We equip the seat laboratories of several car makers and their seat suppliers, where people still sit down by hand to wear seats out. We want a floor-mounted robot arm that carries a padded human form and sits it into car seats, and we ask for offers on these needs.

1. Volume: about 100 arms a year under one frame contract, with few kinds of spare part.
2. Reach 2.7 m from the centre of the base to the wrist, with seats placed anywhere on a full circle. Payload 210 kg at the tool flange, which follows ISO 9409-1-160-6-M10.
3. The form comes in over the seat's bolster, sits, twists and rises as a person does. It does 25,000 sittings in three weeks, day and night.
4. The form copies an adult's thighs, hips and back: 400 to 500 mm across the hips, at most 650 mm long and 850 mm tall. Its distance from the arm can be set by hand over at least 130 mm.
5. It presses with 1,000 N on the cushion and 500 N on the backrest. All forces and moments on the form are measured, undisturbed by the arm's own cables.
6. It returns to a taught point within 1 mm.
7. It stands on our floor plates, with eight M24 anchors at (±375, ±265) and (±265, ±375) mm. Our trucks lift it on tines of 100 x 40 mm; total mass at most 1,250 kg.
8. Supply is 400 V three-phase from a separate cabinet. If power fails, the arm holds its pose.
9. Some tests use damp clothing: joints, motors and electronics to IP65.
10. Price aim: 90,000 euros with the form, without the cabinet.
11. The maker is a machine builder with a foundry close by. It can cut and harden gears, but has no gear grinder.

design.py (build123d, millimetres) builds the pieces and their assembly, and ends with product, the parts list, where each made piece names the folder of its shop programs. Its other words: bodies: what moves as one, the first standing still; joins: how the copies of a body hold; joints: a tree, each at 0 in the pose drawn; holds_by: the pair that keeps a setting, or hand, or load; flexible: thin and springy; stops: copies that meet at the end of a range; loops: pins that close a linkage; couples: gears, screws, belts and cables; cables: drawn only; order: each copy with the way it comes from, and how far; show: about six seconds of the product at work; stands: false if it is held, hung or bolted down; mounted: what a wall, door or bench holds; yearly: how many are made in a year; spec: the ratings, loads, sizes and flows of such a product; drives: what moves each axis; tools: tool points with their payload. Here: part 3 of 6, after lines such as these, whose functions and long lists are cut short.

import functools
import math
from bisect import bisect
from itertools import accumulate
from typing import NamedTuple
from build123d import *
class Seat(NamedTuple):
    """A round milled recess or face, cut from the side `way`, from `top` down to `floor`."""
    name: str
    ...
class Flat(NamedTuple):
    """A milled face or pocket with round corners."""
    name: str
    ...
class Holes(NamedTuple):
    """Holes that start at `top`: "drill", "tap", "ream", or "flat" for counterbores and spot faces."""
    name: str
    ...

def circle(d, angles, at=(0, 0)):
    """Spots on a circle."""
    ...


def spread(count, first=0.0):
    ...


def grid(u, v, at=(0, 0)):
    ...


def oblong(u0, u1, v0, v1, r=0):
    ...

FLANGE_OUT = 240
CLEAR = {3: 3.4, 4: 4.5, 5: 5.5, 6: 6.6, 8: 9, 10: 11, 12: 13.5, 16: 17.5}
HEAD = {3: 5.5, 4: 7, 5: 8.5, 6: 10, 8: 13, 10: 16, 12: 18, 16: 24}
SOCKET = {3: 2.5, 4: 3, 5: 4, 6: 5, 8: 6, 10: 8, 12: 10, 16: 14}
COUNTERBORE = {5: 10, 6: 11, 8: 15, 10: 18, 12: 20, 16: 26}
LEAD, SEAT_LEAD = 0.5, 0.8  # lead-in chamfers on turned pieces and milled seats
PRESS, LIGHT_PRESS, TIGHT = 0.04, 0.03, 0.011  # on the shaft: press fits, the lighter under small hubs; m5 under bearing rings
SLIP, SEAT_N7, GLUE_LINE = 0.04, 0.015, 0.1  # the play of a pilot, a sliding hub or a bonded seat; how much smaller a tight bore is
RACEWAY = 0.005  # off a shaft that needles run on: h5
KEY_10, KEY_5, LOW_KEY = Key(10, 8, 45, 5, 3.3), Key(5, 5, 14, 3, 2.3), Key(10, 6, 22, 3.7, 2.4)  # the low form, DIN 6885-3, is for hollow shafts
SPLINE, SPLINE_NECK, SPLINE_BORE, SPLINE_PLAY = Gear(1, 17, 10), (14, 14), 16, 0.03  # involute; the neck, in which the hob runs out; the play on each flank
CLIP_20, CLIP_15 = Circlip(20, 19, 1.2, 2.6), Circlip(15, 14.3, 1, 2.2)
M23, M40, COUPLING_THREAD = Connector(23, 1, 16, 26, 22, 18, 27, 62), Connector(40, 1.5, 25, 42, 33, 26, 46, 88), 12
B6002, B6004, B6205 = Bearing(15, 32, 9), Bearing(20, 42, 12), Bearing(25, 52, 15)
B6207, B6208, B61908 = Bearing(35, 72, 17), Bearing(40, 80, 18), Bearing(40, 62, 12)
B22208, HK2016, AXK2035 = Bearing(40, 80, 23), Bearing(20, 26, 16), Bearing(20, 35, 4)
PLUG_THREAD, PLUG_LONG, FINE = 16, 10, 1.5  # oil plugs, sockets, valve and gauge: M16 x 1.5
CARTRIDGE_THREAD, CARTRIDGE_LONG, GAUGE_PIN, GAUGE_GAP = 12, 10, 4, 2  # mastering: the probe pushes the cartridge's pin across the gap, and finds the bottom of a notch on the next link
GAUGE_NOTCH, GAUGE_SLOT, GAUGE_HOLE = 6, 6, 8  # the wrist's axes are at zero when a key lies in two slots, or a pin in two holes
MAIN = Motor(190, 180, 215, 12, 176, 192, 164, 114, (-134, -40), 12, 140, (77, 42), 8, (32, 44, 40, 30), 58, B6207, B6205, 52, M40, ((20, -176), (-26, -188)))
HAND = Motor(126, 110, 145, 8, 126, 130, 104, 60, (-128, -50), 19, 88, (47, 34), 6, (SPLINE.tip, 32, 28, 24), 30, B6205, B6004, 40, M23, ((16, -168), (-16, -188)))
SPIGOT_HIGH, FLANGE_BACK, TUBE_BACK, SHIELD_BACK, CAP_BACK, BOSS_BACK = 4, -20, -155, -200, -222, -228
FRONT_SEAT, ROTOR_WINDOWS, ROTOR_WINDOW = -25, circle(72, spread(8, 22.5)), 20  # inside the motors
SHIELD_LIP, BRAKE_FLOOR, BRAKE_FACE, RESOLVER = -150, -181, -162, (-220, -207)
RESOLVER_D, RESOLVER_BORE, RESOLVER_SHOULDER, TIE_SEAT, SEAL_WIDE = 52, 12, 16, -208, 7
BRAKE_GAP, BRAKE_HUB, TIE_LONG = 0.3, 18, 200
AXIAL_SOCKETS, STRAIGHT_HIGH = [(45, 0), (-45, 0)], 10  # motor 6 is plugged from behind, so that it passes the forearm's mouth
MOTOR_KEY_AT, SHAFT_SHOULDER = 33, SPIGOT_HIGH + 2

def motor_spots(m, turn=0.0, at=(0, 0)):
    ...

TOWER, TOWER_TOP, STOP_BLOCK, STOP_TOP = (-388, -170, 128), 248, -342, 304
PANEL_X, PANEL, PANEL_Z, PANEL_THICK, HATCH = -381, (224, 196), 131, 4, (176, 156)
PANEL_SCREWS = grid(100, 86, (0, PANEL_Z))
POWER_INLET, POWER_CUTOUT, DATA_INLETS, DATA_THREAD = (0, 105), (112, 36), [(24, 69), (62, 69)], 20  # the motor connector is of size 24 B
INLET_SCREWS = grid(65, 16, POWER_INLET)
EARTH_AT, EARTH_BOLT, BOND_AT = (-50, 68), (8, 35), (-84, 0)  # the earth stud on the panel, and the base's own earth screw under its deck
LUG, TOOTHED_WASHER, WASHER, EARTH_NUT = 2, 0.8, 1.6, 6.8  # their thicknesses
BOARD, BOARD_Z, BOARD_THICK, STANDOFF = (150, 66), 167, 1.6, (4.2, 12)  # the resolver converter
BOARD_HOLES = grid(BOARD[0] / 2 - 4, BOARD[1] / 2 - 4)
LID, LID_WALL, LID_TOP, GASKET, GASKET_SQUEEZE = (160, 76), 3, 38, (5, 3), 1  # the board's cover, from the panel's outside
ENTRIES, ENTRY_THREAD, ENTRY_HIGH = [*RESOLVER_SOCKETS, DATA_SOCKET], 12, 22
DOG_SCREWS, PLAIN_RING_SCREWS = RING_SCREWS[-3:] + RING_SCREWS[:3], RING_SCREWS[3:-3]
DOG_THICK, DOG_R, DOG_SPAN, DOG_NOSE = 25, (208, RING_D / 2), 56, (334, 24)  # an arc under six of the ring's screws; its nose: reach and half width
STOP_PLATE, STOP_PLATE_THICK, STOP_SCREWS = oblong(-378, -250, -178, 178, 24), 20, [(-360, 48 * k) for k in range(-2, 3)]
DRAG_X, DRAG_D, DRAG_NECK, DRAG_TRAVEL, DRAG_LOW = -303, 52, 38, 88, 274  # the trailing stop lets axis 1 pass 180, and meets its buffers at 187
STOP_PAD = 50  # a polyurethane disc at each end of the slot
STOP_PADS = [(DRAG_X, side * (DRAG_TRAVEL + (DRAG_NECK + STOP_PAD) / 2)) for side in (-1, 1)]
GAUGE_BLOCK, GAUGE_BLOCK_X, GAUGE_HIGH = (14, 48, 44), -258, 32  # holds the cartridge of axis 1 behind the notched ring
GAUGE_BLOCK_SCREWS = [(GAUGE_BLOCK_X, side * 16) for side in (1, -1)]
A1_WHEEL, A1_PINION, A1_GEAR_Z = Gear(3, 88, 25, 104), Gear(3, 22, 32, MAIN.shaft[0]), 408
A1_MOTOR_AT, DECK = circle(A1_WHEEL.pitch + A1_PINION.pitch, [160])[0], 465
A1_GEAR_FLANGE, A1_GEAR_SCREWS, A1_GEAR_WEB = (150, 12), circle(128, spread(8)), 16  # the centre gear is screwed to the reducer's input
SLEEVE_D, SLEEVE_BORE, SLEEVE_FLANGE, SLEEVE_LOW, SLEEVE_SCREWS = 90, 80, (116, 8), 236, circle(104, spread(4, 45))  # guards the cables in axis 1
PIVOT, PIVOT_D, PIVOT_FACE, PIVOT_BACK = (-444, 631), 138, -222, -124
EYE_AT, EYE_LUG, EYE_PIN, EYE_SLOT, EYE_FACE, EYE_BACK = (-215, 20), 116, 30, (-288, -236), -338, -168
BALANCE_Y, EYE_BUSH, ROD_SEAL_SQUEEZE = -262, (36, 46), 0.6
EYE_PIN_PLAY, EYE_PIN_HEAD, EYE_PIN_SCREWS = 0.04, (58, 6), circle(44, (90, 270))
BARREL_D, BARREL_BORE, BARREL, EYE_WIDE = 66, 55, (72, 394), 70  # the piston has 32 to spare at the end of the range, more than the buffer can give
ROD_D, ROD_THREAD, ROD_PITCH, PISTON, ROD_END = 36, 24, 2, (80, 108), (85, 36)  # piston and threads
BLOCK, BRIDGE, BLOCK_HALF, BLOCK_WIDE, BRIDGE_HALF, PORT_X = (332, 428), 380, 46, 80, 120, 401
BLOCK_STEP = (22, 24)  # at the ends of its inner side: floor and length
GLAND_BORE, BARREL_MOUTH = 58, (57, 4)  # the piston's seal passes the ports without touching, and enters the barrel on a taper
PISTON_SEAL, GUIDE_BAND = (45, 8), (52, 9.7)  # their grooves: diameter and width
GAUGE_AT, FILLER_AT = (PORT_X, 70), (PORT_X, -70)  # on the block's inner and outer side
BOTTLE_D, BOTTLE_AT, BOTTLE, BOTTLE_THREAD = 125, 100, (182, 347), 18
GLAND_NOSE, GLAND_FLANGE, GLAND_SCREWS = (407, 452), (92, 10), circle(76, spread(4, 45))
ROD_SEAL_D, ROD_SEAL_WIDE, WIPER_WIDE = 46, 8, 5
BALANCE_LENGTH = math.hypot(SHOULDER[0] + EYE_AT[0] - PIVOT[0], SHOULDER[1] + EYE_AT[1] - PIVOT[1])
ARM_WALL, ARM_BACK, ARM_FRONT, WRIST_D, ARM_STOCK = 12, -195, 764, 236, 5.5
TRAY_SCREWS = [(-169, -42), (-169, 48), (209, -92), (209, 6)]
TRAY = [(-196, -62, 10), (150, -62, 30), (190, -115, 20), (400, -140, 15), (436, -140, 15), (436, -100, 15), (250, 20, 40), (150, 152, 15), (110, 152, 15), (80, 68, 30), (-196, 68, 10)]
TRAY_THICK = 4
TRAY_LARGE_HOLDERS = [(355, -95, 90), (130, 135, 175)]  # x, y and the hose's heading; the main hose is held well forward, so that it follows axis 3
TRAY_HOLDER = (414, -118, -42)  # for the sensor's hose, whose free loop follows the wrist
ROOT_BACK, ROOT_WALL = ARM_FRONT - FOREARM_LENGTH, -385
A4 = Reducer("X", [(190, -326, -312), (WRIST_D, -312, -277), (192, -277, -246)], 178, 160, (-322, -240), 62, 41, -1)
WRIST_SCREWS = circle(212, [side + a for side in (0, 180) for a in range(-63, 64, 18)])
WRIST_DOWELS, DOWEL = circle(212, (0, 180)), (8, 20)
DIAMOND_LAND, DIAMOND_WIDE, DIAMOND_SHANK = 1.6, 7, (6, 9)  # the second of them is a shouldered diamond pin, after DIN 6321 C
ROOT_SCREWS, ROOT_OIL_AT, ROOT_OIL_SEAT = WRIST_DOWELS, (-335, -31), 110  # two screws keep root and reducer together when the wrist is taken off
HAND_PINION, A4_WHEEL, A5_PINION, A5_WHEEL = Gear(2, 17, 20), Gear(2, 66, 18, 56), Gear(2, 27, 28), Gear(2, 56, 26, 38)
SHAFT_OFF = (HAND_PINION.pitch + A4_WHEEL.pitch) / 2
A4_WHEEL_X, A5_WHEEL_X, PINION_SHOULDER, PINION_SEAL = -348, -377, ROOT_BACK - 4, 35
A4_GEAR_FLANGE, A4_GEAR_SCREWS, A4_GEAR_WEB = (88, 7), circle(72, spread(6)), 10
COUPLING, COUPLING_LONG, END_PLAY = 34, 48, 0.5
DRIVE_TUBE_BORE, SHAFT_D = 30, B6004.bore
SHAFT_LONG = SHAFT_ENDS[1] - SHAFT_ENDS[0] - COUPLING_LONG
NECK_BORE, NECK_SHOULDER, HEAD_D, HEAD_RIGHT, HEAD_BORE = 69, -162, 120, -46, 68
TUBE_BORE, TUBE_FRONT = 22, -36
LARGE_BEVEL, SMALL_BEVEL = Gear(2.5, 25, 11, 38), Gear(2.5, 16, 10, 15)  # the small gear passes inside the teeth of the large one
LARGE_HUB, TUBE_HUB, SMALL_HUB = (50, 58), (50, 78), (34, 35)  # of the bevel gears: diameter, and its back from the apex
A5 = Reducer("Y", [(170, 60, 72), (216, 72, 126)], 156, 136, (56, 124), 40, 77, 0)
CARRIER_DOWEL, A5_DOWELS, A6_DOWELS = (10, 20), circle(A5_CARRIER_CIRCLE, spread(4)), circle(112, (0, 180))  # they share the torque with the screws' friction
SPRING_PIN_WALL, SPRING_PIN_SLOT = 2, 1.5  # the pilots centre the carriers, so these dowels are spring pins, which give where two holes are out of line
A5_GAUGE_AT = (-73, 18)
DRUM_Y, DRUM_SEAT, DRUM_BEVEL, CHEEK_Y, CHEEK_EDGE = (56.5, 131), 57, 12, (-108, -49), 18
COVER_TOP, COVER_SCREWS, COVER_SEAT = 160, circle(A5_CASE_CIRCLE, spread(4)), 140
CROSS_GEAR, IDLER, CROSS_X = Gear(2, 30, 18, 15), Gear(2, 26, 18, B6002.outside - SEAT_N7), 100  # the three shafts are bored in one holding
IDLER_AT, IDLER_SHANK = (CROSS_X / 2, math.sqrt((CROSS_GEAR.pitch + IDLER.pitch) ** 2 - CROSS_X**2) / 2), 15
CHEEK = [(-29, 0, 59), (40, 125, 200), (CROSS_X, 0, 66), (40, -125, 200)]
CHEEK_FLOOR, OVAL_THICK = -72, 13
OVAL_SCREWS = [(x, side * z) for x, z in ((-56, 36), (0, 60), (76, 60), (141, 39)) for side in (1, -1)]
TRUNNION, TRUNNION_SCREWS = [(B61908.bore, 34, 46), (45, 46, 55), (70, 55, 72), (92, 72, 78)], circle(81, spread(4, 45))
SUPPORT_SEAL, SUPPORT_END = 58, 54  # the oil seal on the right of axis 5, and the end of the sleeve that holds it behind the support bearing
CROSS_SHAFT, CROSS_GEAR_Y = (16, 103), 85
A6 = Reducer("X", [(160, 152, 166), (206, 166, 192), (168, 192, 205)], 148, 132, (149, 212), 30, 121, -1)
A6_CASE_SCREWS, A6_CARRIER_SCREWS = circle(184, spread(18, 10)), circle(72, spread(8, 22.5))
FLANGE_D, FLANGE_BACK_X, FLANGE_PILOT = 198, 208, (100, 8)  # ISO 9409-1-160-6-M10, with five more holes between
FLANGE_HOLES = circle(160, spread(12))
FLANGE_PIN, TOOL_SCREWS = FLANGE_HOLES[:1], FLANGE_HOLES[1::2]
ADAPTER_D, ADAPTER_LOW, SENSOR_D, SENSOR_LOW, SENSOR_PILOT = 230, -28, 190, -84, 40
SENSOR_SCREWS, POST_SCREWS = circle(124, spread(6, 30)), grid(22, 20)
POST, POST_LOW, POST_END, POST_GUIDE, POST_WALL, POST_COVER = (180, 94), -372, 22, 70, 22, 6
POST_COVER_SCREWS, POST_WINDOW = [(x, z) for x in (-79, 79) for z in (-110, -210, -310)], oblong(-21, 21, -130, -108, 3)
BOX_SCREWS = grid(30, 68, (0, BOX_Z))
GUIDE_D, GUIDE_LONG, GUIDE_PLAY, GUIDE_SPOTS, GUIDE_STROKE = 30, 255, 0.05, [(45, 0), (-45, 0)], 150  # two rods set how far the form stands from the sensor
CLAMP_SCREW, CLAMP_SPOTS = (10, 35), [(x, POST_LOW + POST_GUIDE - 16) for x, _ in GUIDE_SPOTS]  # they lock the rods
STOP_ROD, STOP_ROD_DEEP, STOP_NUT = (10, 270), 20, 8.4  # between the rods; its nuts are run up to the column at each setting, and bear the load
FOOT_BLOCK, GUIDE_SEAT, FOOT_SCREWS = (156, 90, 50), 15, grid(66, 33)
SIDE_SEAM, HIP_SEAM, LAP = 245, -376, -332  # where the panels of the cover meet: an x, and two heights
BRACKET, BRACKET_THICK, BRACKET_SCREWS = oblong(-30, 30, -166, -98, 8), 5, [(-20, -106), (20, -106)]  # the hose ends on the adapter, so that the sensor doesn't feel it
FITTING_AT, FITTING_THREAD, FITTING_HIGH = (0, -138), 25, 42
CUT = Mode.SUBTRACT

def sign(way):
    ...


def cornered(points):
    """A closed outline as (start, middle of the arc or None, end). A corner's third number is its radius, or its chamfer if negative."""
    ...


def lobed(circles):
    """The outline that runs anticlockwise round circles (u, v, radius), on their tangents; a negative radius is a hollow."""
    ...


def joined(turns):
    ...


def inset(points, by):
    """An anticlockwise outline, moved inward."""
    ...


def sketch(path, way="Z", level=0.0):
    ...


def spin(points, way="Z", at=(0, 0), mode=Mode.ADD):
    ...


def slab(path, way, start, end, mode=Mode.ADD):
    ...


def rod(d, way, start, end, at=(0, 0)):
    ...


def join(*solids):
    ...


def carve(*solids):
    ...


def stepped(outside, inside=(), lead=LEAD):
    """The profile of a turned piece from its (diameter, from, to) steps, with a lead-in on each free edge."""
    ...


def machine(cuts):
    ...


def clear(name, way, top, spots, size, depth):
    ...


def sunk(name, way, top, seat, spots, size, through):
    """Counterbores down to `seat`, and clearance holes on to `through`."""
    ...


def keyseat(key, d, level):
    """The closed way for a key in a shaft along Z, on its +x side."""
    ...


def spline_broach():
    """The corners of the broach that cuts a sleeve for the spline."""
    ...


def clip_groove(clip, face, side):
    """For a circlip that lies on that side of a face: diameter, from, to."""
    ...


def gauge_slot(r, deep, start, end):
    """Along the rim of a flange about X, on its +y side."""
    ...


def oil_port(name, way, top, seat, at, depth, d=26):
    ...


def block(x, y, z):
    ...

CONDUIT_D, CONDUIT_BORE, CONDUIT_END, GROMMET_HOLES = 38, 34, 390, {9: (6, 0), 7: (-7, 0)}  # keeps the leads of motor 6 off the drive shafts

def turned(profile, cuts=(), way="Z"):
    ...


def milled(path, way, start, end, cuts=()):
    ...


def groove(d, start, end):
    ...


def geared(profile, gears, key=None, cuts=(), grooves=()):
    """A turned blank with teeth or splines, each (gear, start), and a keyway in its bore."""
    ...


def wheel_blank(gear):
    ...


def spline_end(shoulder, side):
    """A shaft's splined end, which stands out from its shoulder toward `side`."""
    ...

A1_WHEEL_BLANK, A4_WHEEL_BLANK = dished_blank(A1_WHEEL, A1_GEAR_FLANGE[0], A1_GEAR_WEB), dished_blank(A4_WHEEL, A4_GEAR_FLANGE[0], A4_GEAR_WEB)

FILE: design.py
A1_WHEEL_CUTS = [Holes("Lightening holes", "+Z", A1_WHEEL.wide, circle(195, spread(10, 18)), 25, A1_WHEEL.wide + 0.5), clear("Screws", "+Z", A1_GEAR_WEB, A1_GEAR_SCREWS, 8, A1_GEAR_WEB)]
A4_WHEEL_CUTS = [clear("Screws", "+Z", A4_GEAR_WEB, A4_GEAR_SCREWS, 6, A4_GEAR_WEB)]


def make_a1_centre_gear():
    return geared(A1_WHEEL_BLANK, [(A1_WHEEL, 0)], cuts=A1_WHEEL_CUTS)


A1_PINION_HUB = (54, MAIN.out - SHAFT_SHOULDER)
A1_PINION_BLANK = [*wheel_blank(A1_PINION)[:-1], (A1_PINION_HUB[0] / 2, A1_PINION.wide), (A1_PINION_HUB[0] / 2, A1_PINION_HUB[1], -LEAD), (A1_PINION.bore / 2, A1_PINION_HUB[1], -LEAD)]


def make_a1_pinion():
    """It slides on over a key, and its hub bears on the shaft's shoulder; a screw and washer hold it there."""
    return geared(A1_PINION_BLANK, [(A1_PINION, 0)], KEY_10)


def make_a4_wheel():
    return geared(A4_WHEEL_BLANK, [(A4_WHEEL, 0)], cuts=A4_WHEEL_CUTS)


def make_a5_wheel():
    return geared(wheel_blank(A5_WHEEL), [(A5_WHEEL, 0)], LOW_KEY)


def make_cross_gear():
    return geared(wheel_blank(CROSS_GEAR), [(CROSS_GEAR, 0)], KEY_5)


def make_idler():
    return geared(wheel_blank(IDLER), [(IDLER, 0)])


PINION_SEAT, PINION_SPLINE = SHAFT_D + TIGHT, spline_end(PINION_SHOULDER, -1)
PINION_GROOVES = [PINION_SPLINE.neck, clip_groove(CLIP_20, ROOT_BACK, -1)]
PINION_TEETH = {HAND_PINION: A4_WHEEL_X - 1, A5_PINION: A5_WHEEL_X - 1}


def pinion_blank(gear):
    start, end = PINION_TEETH[gear], PINION_TEETH[gear] + gear.wide
    steps = [PINION_SPLINE.step, (PINION_SEAT, PINION_SHOULDER, ROOT_WALL), (26, ROOT_WALL, start), (gear.tip, start, end)]
    return [(r, z, 0 if 2 * r == gear.tip else edge) for r, z, edge in stepped(steps, lead=0.3)]


def pinion_gears(gear):
    return [(gear, PINION_TEETH[gear]), PINION_SPLINE.teeth]


def make_a4_pinion_shaft():
    return geared(pinion_blank(HAND_PINION), pinion_gears(HAND_PINION), grooves=PINION_GROOVES)


def make_a5_pinion_shaft():
    return geared(pinion_blank(A5_PINION), pinion_gears(A5_PINION), grooves=PINION_GROOVES)


COUPLING_PROFILE = stepped([(COUPLING, 0, COUPLING_LONG / 2), (DRIVE_TUBE_BORE - SLIP, COUPLING_LONG / 2, COUPLING_LONG)], [(SPLINE_BORE, 0, COUPLING_LONG)])


def make_spline_sleeve():
    """It slides on greased splines, between the shoulders of two shafts."""
    with BuildPart() as sleeve:
        spin(COUPLING_PROFILE)
        slab(cornered(spline_broach()), "Z", -1, COUPLING_LONG + 1, CUT)
    return sleeve.part


DRIVE_SHAFT = stepped([(COUPLING, 0, SHAFT_LONG)], [(DRIVE_TUBE_BORE, 0, SHAFT_LONG)])


def make_drive_shaft():
    """A thin tube with a sleeve welded in each end, straightened and balanced. It would whirl at 6,450 rpm; the motors reach 4,750."""
    return turned(DRIVE_SHAFT)


TUBE_SEATS = (A4.ends[1], NECK_SHOULDER - B6208.wide)
TUBE_KEYS_AT = (A5_WHEEL_X + A5_WHEEL.wide / 2, LOW_KEY.long / 2 + 2 - TUBE_HUB[1])  # the front key lies behind the needle bearing
A5_TUBE = stepped([(A5_WHEEL.bore + PRESS, A5_WHEEL_X, A5_WHEEL_X + A5_WHEEL.wide), (39.5, A5_WHEEL_X + A5_WHEEL.wide, TUBE_SEATS[0] - 1), (B6208.bore + TIGHT, TUBE_SEATS[0] - 1, TUBE_SEATS[0] + B6208.wide),
                   (47, TUBE_SEATS[0] + B6208.wide, TUBE_SEATS[1]), (B6208.bore + TIGHT, TUBE_SEATS[1], NECK_SHOULDER + 1), (39.5, NECK_SHOULDER + 1, -TUBE_HUB[1]),
                   (LARGE_BEVEL.bore + PRESS, -TUBE_HUB[1], TUBE_FRONT)], [(TUBE_BORE, A5_WHEEL_X, TUBE_FRONT - HK2016.wide), (HK2016.outside - SEAT_N7, TUBE_FRONT - HK2016.wide, TUBE_FRONT)])
A5_TUBE_CUTS = [keyseat(LOW_KEY, A5_WHEEL.bore, at) for at in TUBE_KEYS_AT]


def make_a5_tube():
    return turned(A5_TUBE, A5_TUBE_CUTS)


A6_SHOULDER, SMALL_KEY_AT = ROOT_BACK + SHAFT_SHOULDER + COUPLING_LONG + 2 * END_PLAY, 25
THRUST_WASHER = (A5_WHEEL_X - 1.1, A5_WHEEL_X - 0.1)  # chosen for 0.1 of end play

A6_SPLINE = spline_end(A6_SHOULDER, -1)
A6_SHAFT_GROOVES = [A6_SPLINE.neck, clip_groove(CLIP_20, THRUST_WASHER[0], -1)]
A6_STEPS = [A6_SPLINE.step, (HK2016.bore - RACEWAY, A6_SHOULDER, -SMALL_HUB[1]), (SMALL_BEVEL.bore + LIGHT_PRESS, -SMALL_HUB[1], -CROSS_SHAFT[0])]
A6_SHAFT = stepped(A6_STEPS, lead=0.3)
A6_SHAFT_CUTS = [keyseat(KEY_5, SMALL_BEVEL.bore, -SMALL_KEY_AT)]


def make_a6_shaft():
    """The tube of axis 5 locates it: a needle thrust bearing takes the bevel gear's thrust at the front, and a washer and circlip hold it at the rear."""
    return geared(A6_SHAFT, [A6_SPLINE.teeth], cuts=A6_SHAFT_CUTS, grooves=A6_SHAFT_GROOVES)


IDLER_END = CROSS_GEAR_Y + IDLER.wide
IDLER_PIN = stepped([(B6002.bore + PRESS, -CHEEK_FLOOR - IDLER_SHANK, -CHEEK_FLOOR), (19, -CHEEK_FLOOR, CROSS_GEAR_Y), (B6002.bore + TIGHT, CROSS_GEAR_Y, IDLER_END + 3)])
IDLER_GROOVES = [clip_groove(CLIP_15, IDLER_END, 1)]


def make_idler_pin():
    return grooved(IDLER_PIN, IDLER_GROOVES)


CROSS_KEYS_AT = (SMALL_KEY_AT, CROSS_GEAR_Y + CROSS_GEAR.wide / 2)
CROSS_PROFILE = stepped([(B6002.bore + TIGHT, CROSS_SHAFT[0], TRUNNION[-1][2]), (20, TRUNNION[-1][2], CROSS_GEAR_Y), (CROSS_GEAR.bore + LIGHT_PRESS, CROSS_GEAR_Y, CROSS_SHAFT[1])])
CROSS_SHAFT_CUTS = [keyseat(KEY_5, B6002.bore, at) for at in CROSS_KEYS_AT]


def make_cross_shaft():
    return turned(CROSS_PROFILE, CROSS_SHAFT_CUTS)


CROSS_SEATS, TRUNNION_BORE = (SMALL_HUB[1], TRUNNION[-1][2] - B6002.wide), B6002.outside - SEAT_N7
TRUNNION_PROFILE = stepped([(d + fit, a, b) for (d, a, b), fit in zip(TRUNNION, (TIGHT, 0, -SLIP, 0))],
                           [(TRUNNION_BORE, TRUNNION[0][1], CROSS_SEATS[0] + B6002.wide), (26, CROSS_SEATS[0] + B6002.wide, CROSS_SEATS[1]), (TRUNNION_BORE, CROSS_SEATS[1], TRUNNION[-1][2])])
TRUNNION_CUTS = [clear("Screws", "+Z", TRUNNION[-1][2], TRUNNION_SCREWS, 5, 6)]


def make_trunnion():
    """The seal of axis 5 runs on its second step."""
    return turned(TRUNNION_PROFILE, TRUNNION_CUTS)


SUPPORT_SEAT = B61908.outside - SEAT_N7
SUPPORT_PROFILE = stepped([(HEAD_BORE - SEAT_N7 - SLIP, TRUNNION[0][1], SUPPORT_END)], [(SUPPORT_SEAT, *TRUNNION[0][1:]), (SUPPORT_SEAL, TRUNNION[0][2], SUPPORT_END)], 0.4)


def make_support_sleeve():
    """It goes in through the cheek with the trunnion, and is bedded oil-tight in the neck with a removable retaining compound."""
    return turned(SUPPORT_PROFILE)


ROOT_FRONT, ROOT_SHAFTS = A4.case[1][1], [(0, SHAFT_OFF), (0, -SHAFT_OFF)]
ROOT_PROFILE = stepped([(WRIST_D, ROOT_BACK, ROOT_FRONT)], [(HAND.spigot, ROOT_BACK, ROOT_BACK + 6), (COUPLING + 8, ROOT_BACK + 6, ROOT_WALL), (A4.case[0][0], ROOT_WALL, ROOT_FRONT)], 0.8)


def pinion_seats(at):
    """For the two bearings of a shaft in the root, and the oil seal between them."""
    bore, wide = B6004.outside - SEAT_N7, B6004.wide
    return [Seat("Front bearing seat", "+X", ROOT_WALL - wide, ROOT_WALL, bore, at, fit=True), Seat("Rear bearing seat", "-X", ROOT_BACK + wide, ROOT_BACK, bore, at, fit=True),
            Seat("Bore for the seal", "-X", ROOT_WALL - wide + 0.5, ROOT_BACK + wide, PINION_SEAL, at, fit=True)]


ROOT_CUTS = [
    *[Seat("Room for a pinion", "+X", ROOT_WALL, ROOT_FRONT, d, at) for d, at in zip((B6004.outside + 4, A5_PINION.tip + 2), ROOT_SHAFTS)],
    *[cut for at in ROOT_SHAFTS for cut in pinion_seats(at)],
    *[cut for way, name in (("+Z", "oil filler"), ("-Z", "oil drain")) for cut in oil_port(name, way, sign(way) * WRIST_D / 2, sign(way) * ROOT_OIL_SEAT, ROOT_OIL_AT, 24, 23)],
    Holes("Reducer screws", "+X", ROOT_FRONT, ROOT_SCREWS, 8, 18, "tap"),
    Holes("Wrist screws", "-X", ROOT_BACK, WRIST_SCREWS, CLEAR[10], ROOT_FRONT - ROOT_BACK + 0.5),
    Holes("Motor 6 screws", "-X", ROOT_BACK, motor_spots(HAND), 8, 18, "tap"),
    Holes("Dowel", "-X", ROOT_BACK, WRIST_DOWELS[:1], DOWEL[0], DOWEL[1] / 2 + 2, "ream"),
    Holes("Diamond pin", "-X", ROOT_BACK, WRIST_DOWELS[1:], DIAMOND_SHANK[0], DIAMOND_SHANK[1] + 2, "ream"),
]


def make_wrist_root():
    return turned(ROOT_PROFILE, ROOT_CUTS, "X")


COVER_LIP, COVER_OIL_AT, COVER_OIL_SEAT = A5.case[1][2], (0, -26), COVER_TOP - 6
COVER_PROFILE = [(0, 143), (88, 143), (88, COVER_LIP, -LEAD), ((A5.case[1][0] - SLIP) / 2, COVER_LIP, -LEAD), ((A5.case[1][0] - SLIP) / 2, DRUM_Y[1]), (WRIST_D / 2, DRUM_Y[1], -LEAD),
                 (WRIST_D / 2, 151, 9), (55, COVER_TOP, 200), (0, COVER_TOP)]
COVER_CUTS = [*sunk("screws", "+Y", COVER_TOP, COVER_SEAT, COVER_SCREWS, 8, COVER_LIP), Holes("Seat for the oil plug", "+Y", COVER_TOP, [COVER_OIL_AT], 24, COVER_TOP - COVER_OIL_SEAT, "flat"),
              Holes("Oil plug", "+Y", COVER_OIL_SEAT, [COVER_OIL_AT], PLUG_THREAD, 14, "tap", FINE)]


def make_round_cover():
    return turned(COVER_PROFILE, COVER_CUTS, "Y")


OVAL_TOP, OVAL_SEAT, OVAL_EDGE = CHEEK_Y[0] - OVAL_THICK, CHEEK_Y[0] - 5, 10
OVAL_OIL_AT, OVAL_OIL_SEAT = (CROSS_X + 8, -30), CHEEK_Y[0] - PLUG_LONG
OVAL_CUTS = [*sunk("screws", "-Y", OVAL_TOP, OVAL_SEAT, OVAL_SCREWS, 5, CHEEK_Y[0]), *oil_port("oil drain", "-Y", OVAL_TOP, OVAL_OIL_SEAT, OVAL_OIL_AT, PLUG_LONG + 3, 24),
             clear("Way for the gauge pin", "-Y", OVAL_TOP, [A5_GAUGE_AT], GAUGE_HOLE, OVAL_THICK)]


def make_oval_cover():
    with BuildPart() as cover:
        slab(lobed(CHEEK), "Y", CHEEK_Y[0], OVAL_TOP)
        fillet(cover.edges().group_by(Axis.Y)[0], OVAL_EDGE)
        machine(OVAL_CUTS)
    return cover.part


FLANGE_FLOOR, FLANGE_SEAT, TOOL_PIN = FLANGE_OUT - FLANGE_PILOT[1], A6.ends[1] + 9, (10, 20)
FLANGE_PROFILE = stepped([(FLANGE_D, FLANGE_BACK_X, FLANGE_OUT)], [(A6.hub, FLANGE_BACK_X, A6.ends[1]), (0, A6.ends[1], FLANGE_SEAT), (94, FLANGE_SEAT, FLANGE_FLOOR), (FLANGE_PILOT[0], FLANGE_FLOOR, FLANGE_OUT)], 0.8)
FLANGE_CUTS = [clear("Carrier screws", "+X", FLANGE_SEAT, A6_CARRIER_SCREWS, 12, FLANGE_SEAT - A6.ends[1]), Holes("Tool screws", "+X", FLANGE_OUT, FLANGE_HOLES[1:], 10, 18, "tap"),
               Holes("Pin hole", "+X", FLANGE_OUT, FLANGE_PIN, TOOL_PIN[0], TOOL_PIN[1] / 2 + 2, "ream"),
               Holes("Reducer 6 dowels", "-X", A6.ends[1], A6_DOWELS, CARRIER_DOWEL[0], CARRIER_DOWEL[1] / 2 + 1, "ream"), gauge_slot(FLANGE_D / 2, 4, FLANGE_BACK_X - 5, FLANGE_BACK_X + 16)]


def make_tool_flange():
    """Its web shuts the reducer's bore."""
    return turned(FLANGE_PROFILE, FLANGE_CUTS, "X")


ADAPTER_SEAT, ADAPTER_SCREWS, ADAPTER_PIN = ADAPTER_LOW + 12, [spot[::-1] for spot in TOOL_SCREWS], [spot[::-1] for spot in FLANGE_PIN]
ADAPTER_PROFILE = stepped([(ADAPTER_D, ADAPTER_LOW, 0), (FLANGE_PILOT[0] - SLIP, 0, 6)], [(SENSOR_PILOT, ADAPTER_LOW, 6)], 0.8)
ADAPTER_CUTS = [*sunk("flange screws", "-Z", ADAPTER_LOW, ADAPTER_SEAT, ADAPTER_SCREWS, 10, 0), Holes("Sensor screws", "-Z", ADAPTER_LOW, SENSOR_SCREWS, 8, 17, "tap"),
                Holes("Pin hole", "+Z", 0, ADAPTER_PIN, TOOL_PIN[0], TOOL_PIN[1] / 2 + 2, "ream"), Holes("Hose bracket screws", "-Z", ADAPTER_LOW, BRACKET_SCREWS, 6, 14, "tap")]


def make_sensor_adapter():
    return turned(ADAPTER_PROFILE, ADAPTER_CUTS)


BRACKET_CUTS = [clear("Screws", "+Z", BRACKET_THICK, BRACKET_SCREWS, 6, BRACKET_THICK), Holes("Hose fitting", "+Z", BRACKET_THICK, [FITTING_AT], FITTING_THREAD + 0.5, BRACKET_THICK + 1)]


def make_hose_bracket():
    return milled(cornered(BRACKET), "Z", 0, BRACKET_THICK, BRACKET_CUTS)


POST_FACE, POST_LEDGE, POST_FLOOR, POCKET = POST[1] / 2, POST[1] / 2 - 56, 14 - POST[1] / 2, (POST_LOW + POST_GUIDE, SENSOR_LOW - POST_END)
POST_OUTLINE = oblong(-POST[0] / 2, POST[0] / 2, POST_LOW, SENSOR_LOW, 2)
POST_CUTS = [
    Flat("Pocket", "+Y", POST_LEDGE, POST_FACE, (POST[0] - 2 * POST_WALL, POCKET[1] - POCKET[0]), (0, sum(POCKET) / 2)),
    Flat("Foot of the pocket", "+Y", POST_FLOOR, POST_LEDGE, (POST[0] - 2 * POST_WALL - 2, POCKET[1] - POCKET[0]), (0, sum(POCKET) / 2)),  # a long cutter's share
    Holes("Cover screws", "+Y", POST_FACE, POST_COVER_SCREWS, 6, 13, "tap"),
    Holes("Clamp screws", "-Y", -POST_FACE, CLAMP_SPOTS, CLAMP_SCREW[0], POST_FACE - GUIDE_D / 2 + 4, "tap"),
    Seat("Pilot for the sensor", "+Z", SENSOR_LOW - 6, SENSOR_LOW, SENSOR_PILOT, fit=True),
    clear("Sensor screws", "+Z", SENSOR_LOW, POST_SCREWS, 10, POST_END),
    *[Seat("Bore for a guide rod", "-Z", POCKET[0] + 12, POST_LOW, GUIDE_D, at, fit=True) for at in GUIDE_SPOTS],
    Holes("Ways for the driver", "-Z", POST_LOW, POST_SCREWS, 18, POST_GUIDE + 1),
    clear("Stop rod", "-Z", POST_LOW, [(0, 0)], STOP_ROD[0], POST_GUIDE),
]


def make_tool_column():
    return milled(cornered(POST_OUTLINE), "Y", -POST_FACE, POST_FACE, POST_CUTS)


GUIDE_PROFILE = stepped([(GUIDE_D - GUIDE_PLAY, 0, GUIDE_LONG)], lead=1)
GUIDE_CUTS = [Holes("Screw", "-Z", 0, [(0, 0)], 12, 27, "tap")]


def make_guide_rod():
    return turned(GUIDE_PROFILE, GUIDE_CUTS)


FOOT_OUTLINE, GUIDE_FOOT, GUIDE_SCREW_SEAT = oblong(-FOOT_BLOCK[0] / 2, FOOT_BLOCK[0] / 2, -FOOT_BLOCK[1] / 2, FOOT_BLOCK[1] / 2, 3), FOOT_BLOCK[2] - GUIDE_SEAT, 14
FOOT_CUTS = [
    *[Seat("Seat of a guide rod", "+Z", GUIDE_FOOT, FOOT_BLOCK[2], GUIDE_D, at, fit=True) for at in GUIDE_SPOTS],
    clear("Form screws", "+Z", FOOT_BLOCK[2], FOOT_SCREWS, 8, FOOT_BLOCK[2]),
    Holes("Stop rod", "+Z", FOOT_BLOCK[2], [(0, 0)], STOP_ROD[0], STOP_ROD_DEEP + 3, "tap"),
    *sunk("rod screws", "-Z", 0, GUIDE_SCREW_SEAT, GUIDE_SPOTS, 12, GUIDE_FOOT),
]


def make_foot_block():
    return milled(cornered(FOOT_OUTLINE), "Z", 0, FOOT_BLOCK[2], FOOT_CUTS)


POST_COVER_OUTLINE = inset(oblong(-POST[0] / 2, POST[0] / 2, LAP + 5, SENSOR_LOW, 2), 1)  # it ends above the lap, so that it comes off with the form in place
POST_COVER_CUTS = [clear("Screws", "+Z", POST_COVER, POST_COVER_SCREWS, 6, POST_COVER), Holes("Box screws", "+Z", POST_COVER, BOX_SCREWS, 4, POST_COVER + 2, "tap")]


def make_column_cover():
    with BuildPart() as cover:
        slab(cornered(POST_COVER_OUTLINE), "Z", 0, POST_COVER)
        slab(cornered(POST_WINDOW), "Z", 0, POST_COVER, CUT)
        machine(POST_COVER_CUTS)
    return cover.part


HOLDER_SCREWS = [spot[:2] for spot in (*TRAY_LARGE_HOLDERS, TRAY_HOLDER)]
TRAY_CUTS = [clear("Screws", "+Z", TRAY_THICK, TRAY_SCREWS + HOLDER_SCREWS, 8, TRAY_THICK)]


def make_hose_tray():
    return milled(cornered(TRAY), "Z", 0, TRAY_THICK, TRAY_CUTS)


# ---------------------------------------------------------------- on the base: panel, board, stop and sleeve

BOARD_SPOTS = [(u, v + BOARD_Z) for u, v in BOARD_HOLES]
PANEL_OUTLINE = oblong(-PANEL[0] / 2, PANEL[0] / 2, PANEL_Z - PANEL[1] / 2, PANEL_Z + PANEL[1] / 2, 10)
PANEL_CUTS = [
    clear("Screws", "+Z", PANEL_THICK, PANEL_SCREWS, 6, PANEL_THICK),
    Holes("Earth stud, masked bare on both faces", "+Z", PANEL_THICK, [EARTH_AT], EARTH_BOLT[0], PANEL_THICK + 3, "tap"),
    Flat("Motor connector", "+Z", -1, PANEL_THICK, POWER_CUTOUT, POWER_INLET, 3),
    Holes("Data connectors", "+Z", PANEL_THICK, DATA_INLETS, DATA_THREAD + 0.4, PANEL_THICK + 1),
    Holes("Motor connector screws", "+Z", PANEL_THICK, INLET_SCREWS, 4, PANEL_THICK + 2, "tap"),
    Holes("Standoffs", "+Z", PANEL_THICK, BOARD_SPOTS, STANDOFF[0], PANEL_THICK + 1, "ream"),
]


def make_connector_panel():
    """z = 0 is its outside."""
    return milled(cornered(PANEL_OUTLINE), "Z", 0, PANEL_THICK, PANEL_CUTS)


def make_resolver_board():
    return milled(cornered(oblong(-BOARD[0] / 2, BOARD[0] / 2, -BOARD[1] / 2, BOARD[1] / 2)), "Z", 0, BOARD_THICK, [Holes("Screws", "+Z", BOARD_THICK, BOARD_HOLES, 3.2, 3)])


LID_OUTLINE, LID_RIM = oblong(-LID[0] / 2, LID[0] / 2, -LID[1] / 2, LID[1] / 2, 6), PANEL_THICK + GASKET[1] - GASKET_SQUEEZE


def make_board_cover():
    """Its four posts clamp the board, and so set the squeeze of the gasket under its rim."""
    board, ceiling = STANDOFF[1] + BOARD_THICK, LID_TOP - LID_WALL
    with BuildPart() as cover:
        slab(cornered(LID_OUTLINE), "Z", LID_RIM, LID_TOP)
        fillet(cover.edges().group_by(Axis.Z)[-1], 2)
        slab(cornered(inset(LID_OUTLINE, LID_WALL)), "Z", LID_RIM, ceiling, CUT)
        join(*[rod(7, "Z", board, ceiling + 1, at) for at in BOARD_HOLES])
        machine([Holes("Screws", "+Z", LID_TOP, BOARD_HOLES, 3.6, LID_TOP - board + 0.5), Holes("Cable glands", "+Z", LID_TOP, ENTRIES, ENTRY_THREAD + 0.5, LID_WALL + 0.5)])
    return cover.part


DOG_CUTS = [clear("Ring screws", "+Z", DOG_THICK, DOG_SCREWS, 16, DOG_THICK)]


def dog_outline():
    (inner, outer), (reach, half) = DOG_R, DOG_NOSE
    arc = lambda r, first, last: tuple(Vector(*spot) for spot in circle(2 * r, (first, (first + last) / 2, last)))
    below, above, inside = arc(outer, -DOG_SPAN, -14), arc(outer, 14, DOG_SPAN), arc(inner, DOG_SPAN, -DOG_SPAN)
    nose = cornered([tuple(below[2])[:2], (outer + 20, -half, 25), (reach, -half, 8), (reach, half, 8), (outer + 20, half, 25), tuple(above[0])[:2]])[:-1]
    return [below, *nose, above, (above[2], None, inside[0]), inside, (inside[2], None, below[0])]


def make_stop_dog():
    return milled(dog_outline(), "Z", 0, DOG_THICK, DOG_CUTS)


STOP_PLATE_CUTS = [clear("Screws", "+Z", STOP_PLATE_THICK, STOP_SCREWS, 16, STOP_PLATE_THICK), Holes("Gauge block screws", "+Z", STOP_PLATE_THICK, GAUGE_BLOCK_SCREWS, 6, 14, "tap")]


def stop_slot():
    """The trailing stop's slot, with a round pocket for a buffer at each end."""
    half, r = DRAG_NECK / 2 + 0.25, STOP_PAD / 2
    mouth = STOP_PADS[1][1] - math.sqrt(r**2 - half**2)
    ends = [(Vector(DRAG_X + side * half, side * mouth), Vector(DRAG_X, side * (STOP_PADS[1][1] + r)), Vector(DRAG_X - side * half, side * mouth)) for side in (1, -1)]
    return joined(ends)


def make_stop_plate():
    with BuildPart() as plate:
        slab(cornered(STOP_PLATE), "Z", 0, STOP_PLATE_THICK)
        slab(stop_slot(), "Z", 0, STOP_PLATE_THICK, CUT)
        machine(STOP_PLATE_CUTS)
    return plate.part


GAUGE_BLOCK_OUTLINE = oblong(-GAUGE_BLOCK[1] / 2, GAUGE_BLOCK[1] / 2, 0, GAUGE_BLOCK[2], 2)
GAUGE_BLOCK_CUTS = [Holes("Gauge cartridge", "-X", -GAUGE_BLOCK[0] / 2, [(0, GAUGE_HIGH)], CARTRIDGE_THREAD, GAUGE_BLOCK[0] + 4, "tap"),
                    clear("Screws", "+Z", GAUGE_BLOCK[2], [(0, y) for _, y in GAUGE_BLOCK_SCREWS], 6, GAUGE_BLOCK[2])]


def make_gauge_block():
    return milled(cornered(GAUGE_BLOCK_OUTLINE), "X", -GAUGE_BLOCK[0] / 2, GAUGE_BLOCK[0] / 2, GAUGE_BLOCK_CUTS)


DRAG_TOP = STOP_TOP + STOP_PLATE_THICK + 0.1
DRAG_PROFILE = stepped([(DRAG_D, DRAG_LOW, STOP_TOP - 0.2), (DRAG_NECK, STOP_TOP - 0.2, DRAG_TOP)], lead=1)
DRAG_CUTS = [Holes("Screw", "+Z", DRAG_TOP, [(0, 0)], 12, 27, "tap")]


def make_trailing_stop():
    return turned(DRAG_PROFILE, DRAG_CUTS)


CAP_THICK = 6
CAP_PROFILE = stepped([(52, 0, CAP_THICK)], [(CLEAR[12], 0, CAP_THICK)])


def make_end_washer():
    return turned(CAP_PROFILE)


SLEEVE_PROFILE = stepped([(SLEEVE_D - SLIP, SLEEVE_LOW, DECK), (SLEEVE_FLANGE[0], DECK, DECK + SLEEVE_FLANGE[1])], [(SLEEVE_BORE, SLEEVE_LOW, DECK + SLEEVE_FLANGE[1])], 1.5)
SLEEVE_CUTS = [clear("Screws", "+Z", DECK + SLEEVE_FLANGE[1], SLEEVE_SCREWS, 5, SLEEVE_FLANGE[1])]


def make_cable_sleeve():
    return turned(SLEEVE_PROFILE, SLEEVE_CUTS)


# ---------------------------------------------------------------- counterbalance: x runs from the rear pivot to the rod's eye

PIVOT_SEAT = -BALANCE_Y - B22208.wide / 2
PIVOT_TIP = PIVOT_SEAT + B22208.wide
PIVOT_PROFILE = stepped([(B22208.bore + PRESS, -PIVOT_FACE - 60, -PIVOT_FACE), (50, -PIVOT_FACE, PIVOT_SEAT), (B22208.bore + TIGHT, PIVOT_SEAT, PIVOT_TIP)], lead=1)
PIVOT_CUTS = [Holes("Screw", "+Z", PIVOT_TIP, [(0, 0)], 12, 27, "tap")]
EYE_PIN_SEAT, EYE_PIN_JOURNAL = EYE_PIN + PRESS, EYE_PIN - EYE_PIN_PLAY  # tight in the outer cheek only
EYE_PIN_PROFILE = stepped([(EYE_PIN_JOURNAL, -EYE_SLOT[1] - 30, 2 - EYE_SLOT[0]), (EYE_PIN_SEAT, 2 - EYE_SLOT[0], -EYE_FACE), (EYE_PIN_HEAD[0], -EYE_FACE, EYE_PIN_HEAD[1] - EYE_FACE)], lead=1)
EYE_PIN_CUTS = [clear("Keeper screws", "+Z", EYE_PIN_HEAD[1] - EYE_FACE, EYE_PIN_SCREWS, 6, EYE_PIN_HEAD[1])]


def make_pivot_pin():
    return turned(PIVOT_PROFILE, PIVOT_CUTS)


def make_eye_pin():
    return turned(EYE_PIN_PROFILE, EYE_PIN_CUTS)


REAR_EYE = [(0, 0, PIVOT_D / 2), (BARREL[0] - 3, -33, 6), (BARREL[0] - 3, 33, 6)]
VENT_AT, VENT_FILTER = (-18, 0), (4, 8)
REAR_EYE_CUTS = [
    Seat("Bearing seat", "-Y", B22208.wide / 2, -EYE_WIDE / 2, B22208.outside - PRESS, fit=True),
    Seat("Way for the pin", "-Y", EYE_WIDE / 2 + 0.5, B22208.wide / 2, B22208.outside - 12),
    Seat("Spigot for the barrel", "+X", BARREL[0], BARREL[0] + 3, 112, island=BARREL_BORE - SLIP, fit=True),
    Holes("Vent", "+X", BARREL[0] + 3, [VENT_AT], VENT_FILTER[0], 38, "ream"),
]


def make_cylinder_eye():
    return milled(lobed(REAR_EYE), "Y", -EYE_WIDE / 2, EYE_WIDE / 2, REAR_EYE_CUTS)


BARREL_PROFILE = [(BARREL_BORE / 2, BARREL[0], -LEAD), *[((BARREL_D - SLIP) / 2, end, -LEAD) for end in BARREL], (BARREL_MOUTH[0] / 2, BARREL[1]), (BARREL_BORE / 2, BARREL[1] - BARREL_MOUTH[1])]


def make_cylinder_barrel():
    return turned(BARREL_PROFILE)


BLOCK_SIDE = [(BLOCK[0], BLOCK_HALF, 3), (BRIDGE, BLOCK_HALF, 11), (BRIDGE, BRIDGE_HALF, 4), (BLOCK[1], BRIDGE_HALF, 4)]
BLOCK_OUTLINE = [(x, -z, r) for x, z, r in BLOCK_SIDE] + BLOCK_SIDE[::-1]
BOTTLE_SPOTS = [(0, BOTTLE_AT), (0, -BOTTLE_AT)]
BLOCK_CUTS = [
    *[Flat("Step that passes the column", "+Y", BLOCK_STEP[0], BLOCK_WIDE / 2, (74, 2 * BLOCK_STEP[1]), ((BRIDGE + BLOCK[1]) / 2, side * BRIDGE_HALF)) for side in (1, -1)],
    Seat("Bore for the barrel", "-X", BARREL[1], BLOCK[0], BARREL_D, fit=True),
    Holes("Accumulator ports", "-X", BRIDGE, BOTTLE_SPOTS, BOTTLE_THREAD, 15, "tap", FINE),
    Seat("Bore for the gland", "+X", BARREL[1] - 1, BLOCK[1], GLAND_BORE, fit=True),
    Holes("Gland screws", "+X", BLOCK[1], GLAND_SCREWS, 8, 17, "tap"),
    *[cut for way in ("+Z", "-Z") for cut in (Holes("Port", way, sign(way) * BRIDGE_HALF, [(PORT_X, 0)], PLUG_THREAD, 13, "tap", FINE), Holes("Oil way", way, sign(way) * (BRIDGE_HALF - 16), [(PORT_X, 0)], 10, BRIDGE_HALF - 40))],
    *[cut for way, at in (("+Y", GAUGE_AT), ("-Y", FILLER_AT))
      for cut in (Holes("Side port", way, sign(way) * BLOCK_WIDE / 2, [at], PLUG_THREAD, 13, "tap", FINE), Holes("Its oil way", way, sign(way) * (BLOCK_WIDE / 2 - 16), [at], 6, BLOCK_WIDE / 2 - 16))],
]


def make_valve_block():
    return milled(cornered(BLOCK_OUTLINE), "Y", -BLOCK_WIDE / 2, BLOCK_WIDE / 2, BLOCK_CUTS)


CORD, GROOVE_D, GROOVE_WIDE, RELIEF, ROD_CORD = 3, 53, 4.2, (21, 4), 2  # a ring in the relief seals the piston's thread
BAND_AT, SEAL_AT, GLAND_GROOVE = PISTON[0] + 3, PISTON[1] - 4 - PISTON_SEAL[1], GLAND_NOSE[0] + ROD_SEAL_WIDE + 3
ROD_SHOULDER = BALANCE_LENGTH - ROD_END[0]
ROD_THREADS = [(PISTON[0], PISTON[1] - RELIEF[1]), (ROD_SHOULDER + ROD_END[1], ROD_SHOULDER + RELIEF[1])]
ROD_PROFILE = stepped([(ROD_THREAD, *PISTON), (ROD_D, PISTON[1], ROD_SHOULDER), (ROD_THREAD, ROD_SHOULDER, ROD_THREADS[1][0])], lead=1.5)
ROD_GROOVES = [(RELIEF[0], PISTON[1] - RELIEF[1], PISTON[1]), (RELIEF[0], ROD_SHOULDER, ROD_SHOULDER + RELIEF[1])]
PISTON_THREAD = (PISTON[0], PISTON[1] - RELIEF[1])
PISTON_PROFILE = stepped([(BARREL_BORE - 0.3, *PISTON)], [(ROD_THREAD, *PISTON_THREAD), (ROD_THREAD + 0.2, PISTON_THREAD[1], PISTON[1])])
PISTON_CUTS = [Holes("Spanner holes", "-Z", PISTON[0], circle(38, (0, 180)), 5, 7)]
GLAND_FRONT, GUIDE = BLOCK[1] + GLAND_FLANGE[1], (GLAND_NOSE[0] + ROD_SEAL_WIDE, GLAND_NOSE[1] - WIPER_WIDE)
GLAND_PROFILE = stepped([(GLAND_BORE - SLIP, GLAND_NOSE[0], BLOCK[1]), (GLAND_FLANGE[0], BLOCK[1], GLAND_FRONT), (56, GLAND_FRONT, GLAND_NOSE[1])],
                        [(ROD_SEAL_D, GLAND_NOSE[0], GUIDE[0]), (ROD_D + 0.08, *GUIDE), (ROD_SEAL_D, GUIDE[1], GLAND_NOSE[1])])
GLAND_CUTS = [clear("Screws", "+Z", GLAND_FRONT, GLAND_SCREWS, 8, GLAND_FLANGE[1])]


def grooved(profile, grooves, cuts=()):
    with BuildPart() as piece:
        spin(profile)
        for sizes in grooves:
            groove(*sizes)
        machine(cuts)
    return piece.part


PISTON_GROOVES = [(d, start, start + wide) for (d, wide), start in ((GUIDE_BAND, BAND_AT), (PISTON_SEAL, SEAL_AT))]
GLAND_GROOVES = [(GROOVE_D, GLAND_GROOVE, GLAND_GROOVE + GROOVE_WIDE)]


def make_piston_rod():
    return grooved(ROD_PROFILE, ROD_GROOVES)


def make_piston():
    return grooved(PISTON_PROFILE, PISTON_GROOVES, PISTON_CUTS)

def make_cylinder_gland():
    """The oil presses the rod seal against the guide; a wiper sits at the outer end."""
    return grooved(GLAND_PROFILE, GLAND_GROOVES, GLAND_CUTS)


# ---------------------------------------------------------------- bought servomotors; the leads within them are left out


def octagon(m, high=None):
    half, high = m.flats / 2, high or m.flats / 2
    x, y = m.corners / math.sqrt(2) - high, m.corners / math.sqrt(2) - half
    return cornered([(u, v, 4) for u, v in ((half, -y), (half, y), (x, high), (-x, high), (-half, y), (-half, -y), (-x, -high), (x, -high))])


def tie_holes(m, start, end):
    return plain("Tie screws", "-Z", start, grid(*m.tie), m.tie_screw, end - start)


def make_front_shield(m):
    half, bearing_end = m.flange / 2, FRONT_SEAT + m.front.wide
    with BuildPart() as shield:
        slab(cornered(oblong(-half, half, -half, half, 1.6 * m.screw)), "Z", FLANGE_BACK, 0)
        spin(stepped([(m.stator, FRONT_SEAT, -1), (m.spigot - SLIP, -1, SPIGOT_HIGH)]))
        carve(rod(m.front.outside, "Z", FRONT_SEAT, bearing_end), rod(m.seal, "Z", bearing_end, SPIGOT_HIGH))
        machine([plain("Mounting screws", "-Z", FLANGE_BACK, motor_spots(m), CLEAR[m.screw], -FLANGE_BACK), tie_holes(m, FLANGE_BACK, TIE_SEAT + TIE_LONG + 2)])
    return shield.part


def make_stator_housing(m):
    return milled(octagon(m), "Z", TUBE_BACK, FLANGE_BACK, [plain("Bore", "-Z", TUBE_BACK, [(0, 0)], m.stator, FLANGE_BACK - TUBE_BACK), tie_holes(m, TUBE_BACK, FLANGE_BACK)])


def make_rear_shield(m, axial=False):
    """It holds the brake and the rear bearing, and on its side the sockets."""
    with BuildPart() as shield:
        slab(octagon(m), "Z", SHIELD_BACK, TUBE_BACK)
        join(rod(m.stator, "Z", TUBE_BACK - 1, SHIELD_LIP))
        carve(rod(m.brake, "Z", BRAKE_FLOOR, SHIELD_LIP), rod(m.rear.outside, "Z", BRAKE_FLOOR - m.rear.wide, BRAKE_FLOOR), rod(m.rear.outside - 10, "Z", SHIELD_BACK, BRAKE_FLOOR))
        machine([tie_holes(m, SHIELD_BACK, TUBE_BACK), *[plain("Socket", "+X", m.flats / 2, [at], size.stem, PLUG_LONG + 3) for at, size in zip(m.sockets, (m.power, M23)) if not axial]])
    return shield.part


def make_motor_cap(m, axial=False):
    with BuildPart() as cap:
        slab(octagon(m, m.tie[1] + 3 * m.tie_screw + 2), "Z", CAP_BACK, SHIELD_BACK)
        spin(stepped([(RESOLVER_D + 6, BOSS_BACK, CAP_BACK + 1)]))
        carve(rod(RESOLVER_D, "Z", RESOLVER[0], SHIELD_BACK))
        machine([plain("Counterbores", "-Z", CAP_BACK, grid(*m.tie), COUNTERBORE[m.tie_screw], TIE_SEAT - CAP_BACK), tie_holes(m, TIE_SEAT, SHIELD_BACK),
                 *[plain("Sockets", "-Z", CAP_BACK, AXIAL_SOCKETS, M23.stem, PLUG_LONG + 3)] * axial])
    return cap.part


BRAKE_SHOULDER, MOTOR_SPLINE = BRAKE_FACE + BRAKE_GAP + BRAKE_HUB, spline_end(SHAFT_SHOULDER, 1)


def shaft_profile(m):
    out, collar, rotor, brake = m.shaft
    rear = BRAKE_FLOOR - m.rear.wide - 1
    return stepped([(RESOLVER_BORE, RESOLVER[0] + 1, RESOLVER[1]), (RESOLVER_SHOULDER, RESOLVER[1], rear), (m.rear.bore, rear, BRAKE_FLOOR), (brake, BRAKE_FLOOR, BRAKE_SHOULDER),
                    (rotor, BRAKE_SHOULDER, m.stack[1]), (collar, m.stack[1], FRONT_SEAT), (m.front.bore, FRONT_SEAT, SHAFT_SHOULDER), (out - SLIP / 2, SHAFT_SHOULDER, m.out) if m is MAIN else MOTOR_SPLINE.step])


MAIN_SHAFT_CUTS = [keyseat(KEY_10, MAIN.shaft[0], MOTOR_KEY_AT), Holes("Thread", "+Z", MAIN.out, [(0, 0)], 12, 27, "tap")]


def make_main_motor_shaft():
    return turned(shaft_profile(MAIN), MAIN_SHAFT_CUTS)


def make_wrist_motor_shaft():
    return geared(shaft_profile(HAND), [MOTOR_SPLINE.teeth], grooves=[MOTOR_SPLINE.neck])


# ---------------------------------------------------------------- other bought parts


def ring(bore, outside, start, end, way="Z", lead=LEAD):
    return turned(stepped([(outside, start, end)], [(bore, start, end)], lead), way=way)


def plain(name, way, top, spots, d, depth):
    """Holes in a bought part; threads are plain, at their major diameter."""
    return Holes(name, way, top, spots, d, depth, "flat")


def hexagon(across, start, end, mode=Mode.ADD):
    slab(cornered(circle(across / math.cos(math.pi / 6), spread(6))), "Z", start, end, mode)


@functools.cache
def make_screw(d, long):
    with BuildPart() as screw:
        spin([(0, -long), (d / 2, -long, -min(0.6, 0.12 * d)), (d / 2, 0), (HEAD[d] / 2, 0), (HEAD[d] / 2, d), (0, d)])
        hexagon(SOCKET[d], 0.45 * d, d, CUT)
    return screw.part


def make_nut(d, across, high):
    with BuildPart() as nut:
        hexagon(across, 0, high)
        machine([plain("Thread", "+Z", high, [(0, 0)], d, high)])
    return nut.part


def make_spring_pin():
    """As it sits, with its slot toward +x."""
    d, long = CARRIER_DOWEL
    with BuildPart() as pin:
        spin(stepped([(d, 0, long)], [(d - 2 * SPRING_PIN_WALL, 0, long)]))
        slab(cornered(oblong(0, d, -SPRING_PIN_SLOT / 2, SPRING_PIN_SLOT / 2)), "Z", 0, long, CUT)
    return pin.part


def make_diamond_pin():
    """Its head, from z = 0, bears on two lands that face along y, and leaves the hole free along x."""
    d, head, land, side = DOWEL[0], DOWEL[1] / 2, DIAMOND_LAND / 2, DIAMOND_WIDE / 2
    with BuildPart() as pin:
        spin(stepped([(d - SLIP, 0, head)]))
        slab(cornered([(side, 0), (land, d / 2), (-land, d / 2), (-side, 0), (-land, -d / 2), (land, -d / 2)]), "Z", 0, head, Mode.INTERSECT)
        spin(stepped([(DIAMOND_SHANK[0] + TIGHT, head, head + DIAMOND_SHANK[1])]))
    return pin.part


@functools.cache
def make_key(key):
    """Lies along z, its floor at x = 0."""
    return milled(cornered(oblong(-key.wide / 2, key.wide / 2, -key.long / 2, key.long / 2, key.wide / 2)), "X", 0, key.high)


def race(b, gap=0.0):
    """Where the rings part."""
    r, middle, ball = (b.bore + 0.32 * (b.outside - b.bore)) / 2 + gap, b.wide / 2, b.wide / 4
    return [(r, 0), (r, middle - ball), (r + 0.6 * ball, middle), (r, middle + ball), (r, b.wide)]


def make_inner_ring(b):
    return turned([(b.bore / 2, 0, -0.4), *race(b), (b.bore / 2, b.wide, -0.4)])


def make_outer_ring(b):
    return turned([(b.outside / 2, 0, -0.4), (b.outside / 2, b.wide, -0.4), *race(b, 0.3)[::-1]])


def make_lip_seal(bore, outside, start, wide, way="Z"):
    """Its back lies at `start`; it is open toward `wide`, which may be negative."""
    r, big, end, side = bore / 2, outside / 2, start + wide, math.copysign(1, wide)
    web, lip = start + 2 * side, end - side
    return turned([(r, start), (big, start, -LEAD), (big, end, -LEAD), (big - 1.5, end), (big - 1.5, web), (r + 2.5, web), (r + 2, lip), (r, lip)], way=way)


def make_o_ring(bore, cord):
    with BuildPart() as o_ring:
        Torus((bore + cord) / 2, cord / 2)
    return o_ring.part


def make_cover_gasket():
    spare = (GASKET[0] - LID_WALL) / 2
    with BuildPart() as gasket:
        slab(cornered(inset(LID_OUTLINE, -spare)), "Z", PANEL_THICK, PANEL_THICK + GASKET[1])
        slab(cornered(inset(LID_OUTLINE, LID_WALL + spare)), "Z", PANEL_THICK, PANEL_THICK + GASKET[1], CUT)
    return gasket.part


def make_cable_gland():
    with BuildPart() as gland:
        spin(stepped([(ENTRY_THREAD, -8, 6), (14, 6, ENTRY_HIGH)], lead=1))
        hexagon(15, 0, 3.5)
        hexagon(15, 6, 16)
        machine([plain("Cable", "+Z", ENTRY_HIGH, [(0, 0)], 7, ENTRY_HIGH + 8)])
    return gland.part


def make_grommet():
    """In the conduit's rear end."""
    return turned(stepped([(CONDUIT_D, -3, 0), (CONDUIT_BORE + 0.6, 0, 14)]), [plain("Lead", "+Z", 14, [at], d, 17) for d, at in GROMMET_HOLES.items()])


def make_circlip(clip):
    """Lies on z = 0, open toward +x, and narrows from its crown to the two eyes."""
    eyes = circle(clip.groove + 4, (-14, 14))
    with BuildPart() as circlip:
        join(rod(clip.groove + 1.5 * clip.wide, "Z", 0, clip.thick, (-clip.wide / 4, 0)), *[rod(3.8, "Z", 0, clip.thick, at) for at in eyes])
        machine([plain("Bore", "+Z", clip.thick, [(0, 0)], clip.groove, clip.thick), plain("Eyes", "+Z", clip.thick, eyes, 1.7, clip.thick)])
        slab(cornered(oblong(0, clip.shaft, -1, 1)), "Z", 0, clip.thick, CUT)
    return circlip.part


def make_piston_seal():
    """A U-cup, open toward the oil; it is stretched into its groove, and its outer lip is drawn a little into the barrel."""
    bore, r, wide = PISTON_SEAL[0] / 2 - ROD_SEAL_SQUEEZE, BARREL_BORE / 2, PISTON_SEAL[1]
    return turned([(bore, 0), (r - 0.1, 0), (r + ROD_SEAL_SQUEEZE, wide - 2), (r - 1, wide - 1), (r - 2.5, wide - 4), (bore + 1.5, wide - 1), (bore, wide - 1)])


def make_guide_band():
    """Cut from strip, and laid round the piston."""
    with BuildPart() as band:
        spin(stepped([(BARREL_BORE - 2 * SLIP, 0, GUIDE_BAND[1] - 0.1)], [(GUIDE_BAND[0], 0, GUIDE_BAND[1] - 0.1)], 0.3))
        slab(cornered(oblong(0, BARREL_BORE, -1, 1)), "Z", 0, GUIDE_BAND[1], CUT)
    return band.part


def make_earth_lug():
    """Its barrel points along +x."""
    with BuildPart() as lug:
        slab(lobed([(0, 0, 8), (14, 0, 4)]), "Z", 0, LUG)
        spin(stepped([(8, 15, 27)]), "X", (0, 4))
        machine([plain("Eye", "+Z", LUG, [(0, 0)], 8.4, LUG)])
    return lug.part


def make_stator(m):
    low, high = m.stack
    with BuildPart() as stator:
        spin(stepped([(m.stator, low, high)], [(m.rotor + 2, low, high)]))
        coil = Solid.extrude(sketch(cornered(oblong(-0.11 * m.rotor, 0.11 * m.rotor, low - m.winding, high + m.winding, 0.1 * m.rotor)), "X", m.rotor / 2 + 4), Vector((m.stator - m.rotor) / 2 - 10, 0, 0))
        add([coil.rotate(Axis.Z, a) for a in spread(12)])
    return stator.part


def make_rotor(m):
    """Eight magnets on a laminated hub; in the main motors, windows lighten it."""
    low, high = m.stack
    with BuildPart() as rotor:
        spin(stepped([(m.rotor, low, high)], [(m.shaft[2], low, high)]))
        gap = block((m.rotor / 2 - 4, m.rotor), (-1.5, 1.5), (low - 1, high + 1))
        add([gap.rotate(Axis.Z, a) for a in spread(8)], mode=CUT)
        if m is MAIN:
            machine([plain("Windows", "+Z", high, ROTOR_WINDOWS, ROTOR_WINDOW, high - low)])
    return rotor.part


def make_brake_magnet(m):
    return turned(stepped([(m.brake - 8, BRAKE_FLOOR, BRAKE_FACE)], [(m.shaft[3] + 10, BRAKE_FLOOR, BRAKE_FACE)]))


def make_brake_disc(m):
    face = BRAKE_FACE + BRAKE_GAP
    return turned(stepped([(m.brake - 12, face, face + 5), (m.shaft[3] + 14, face + 5, BRAKE_SHOULDER)], [(m.shaft[3], face, BRAKE_SHOULDER)]))
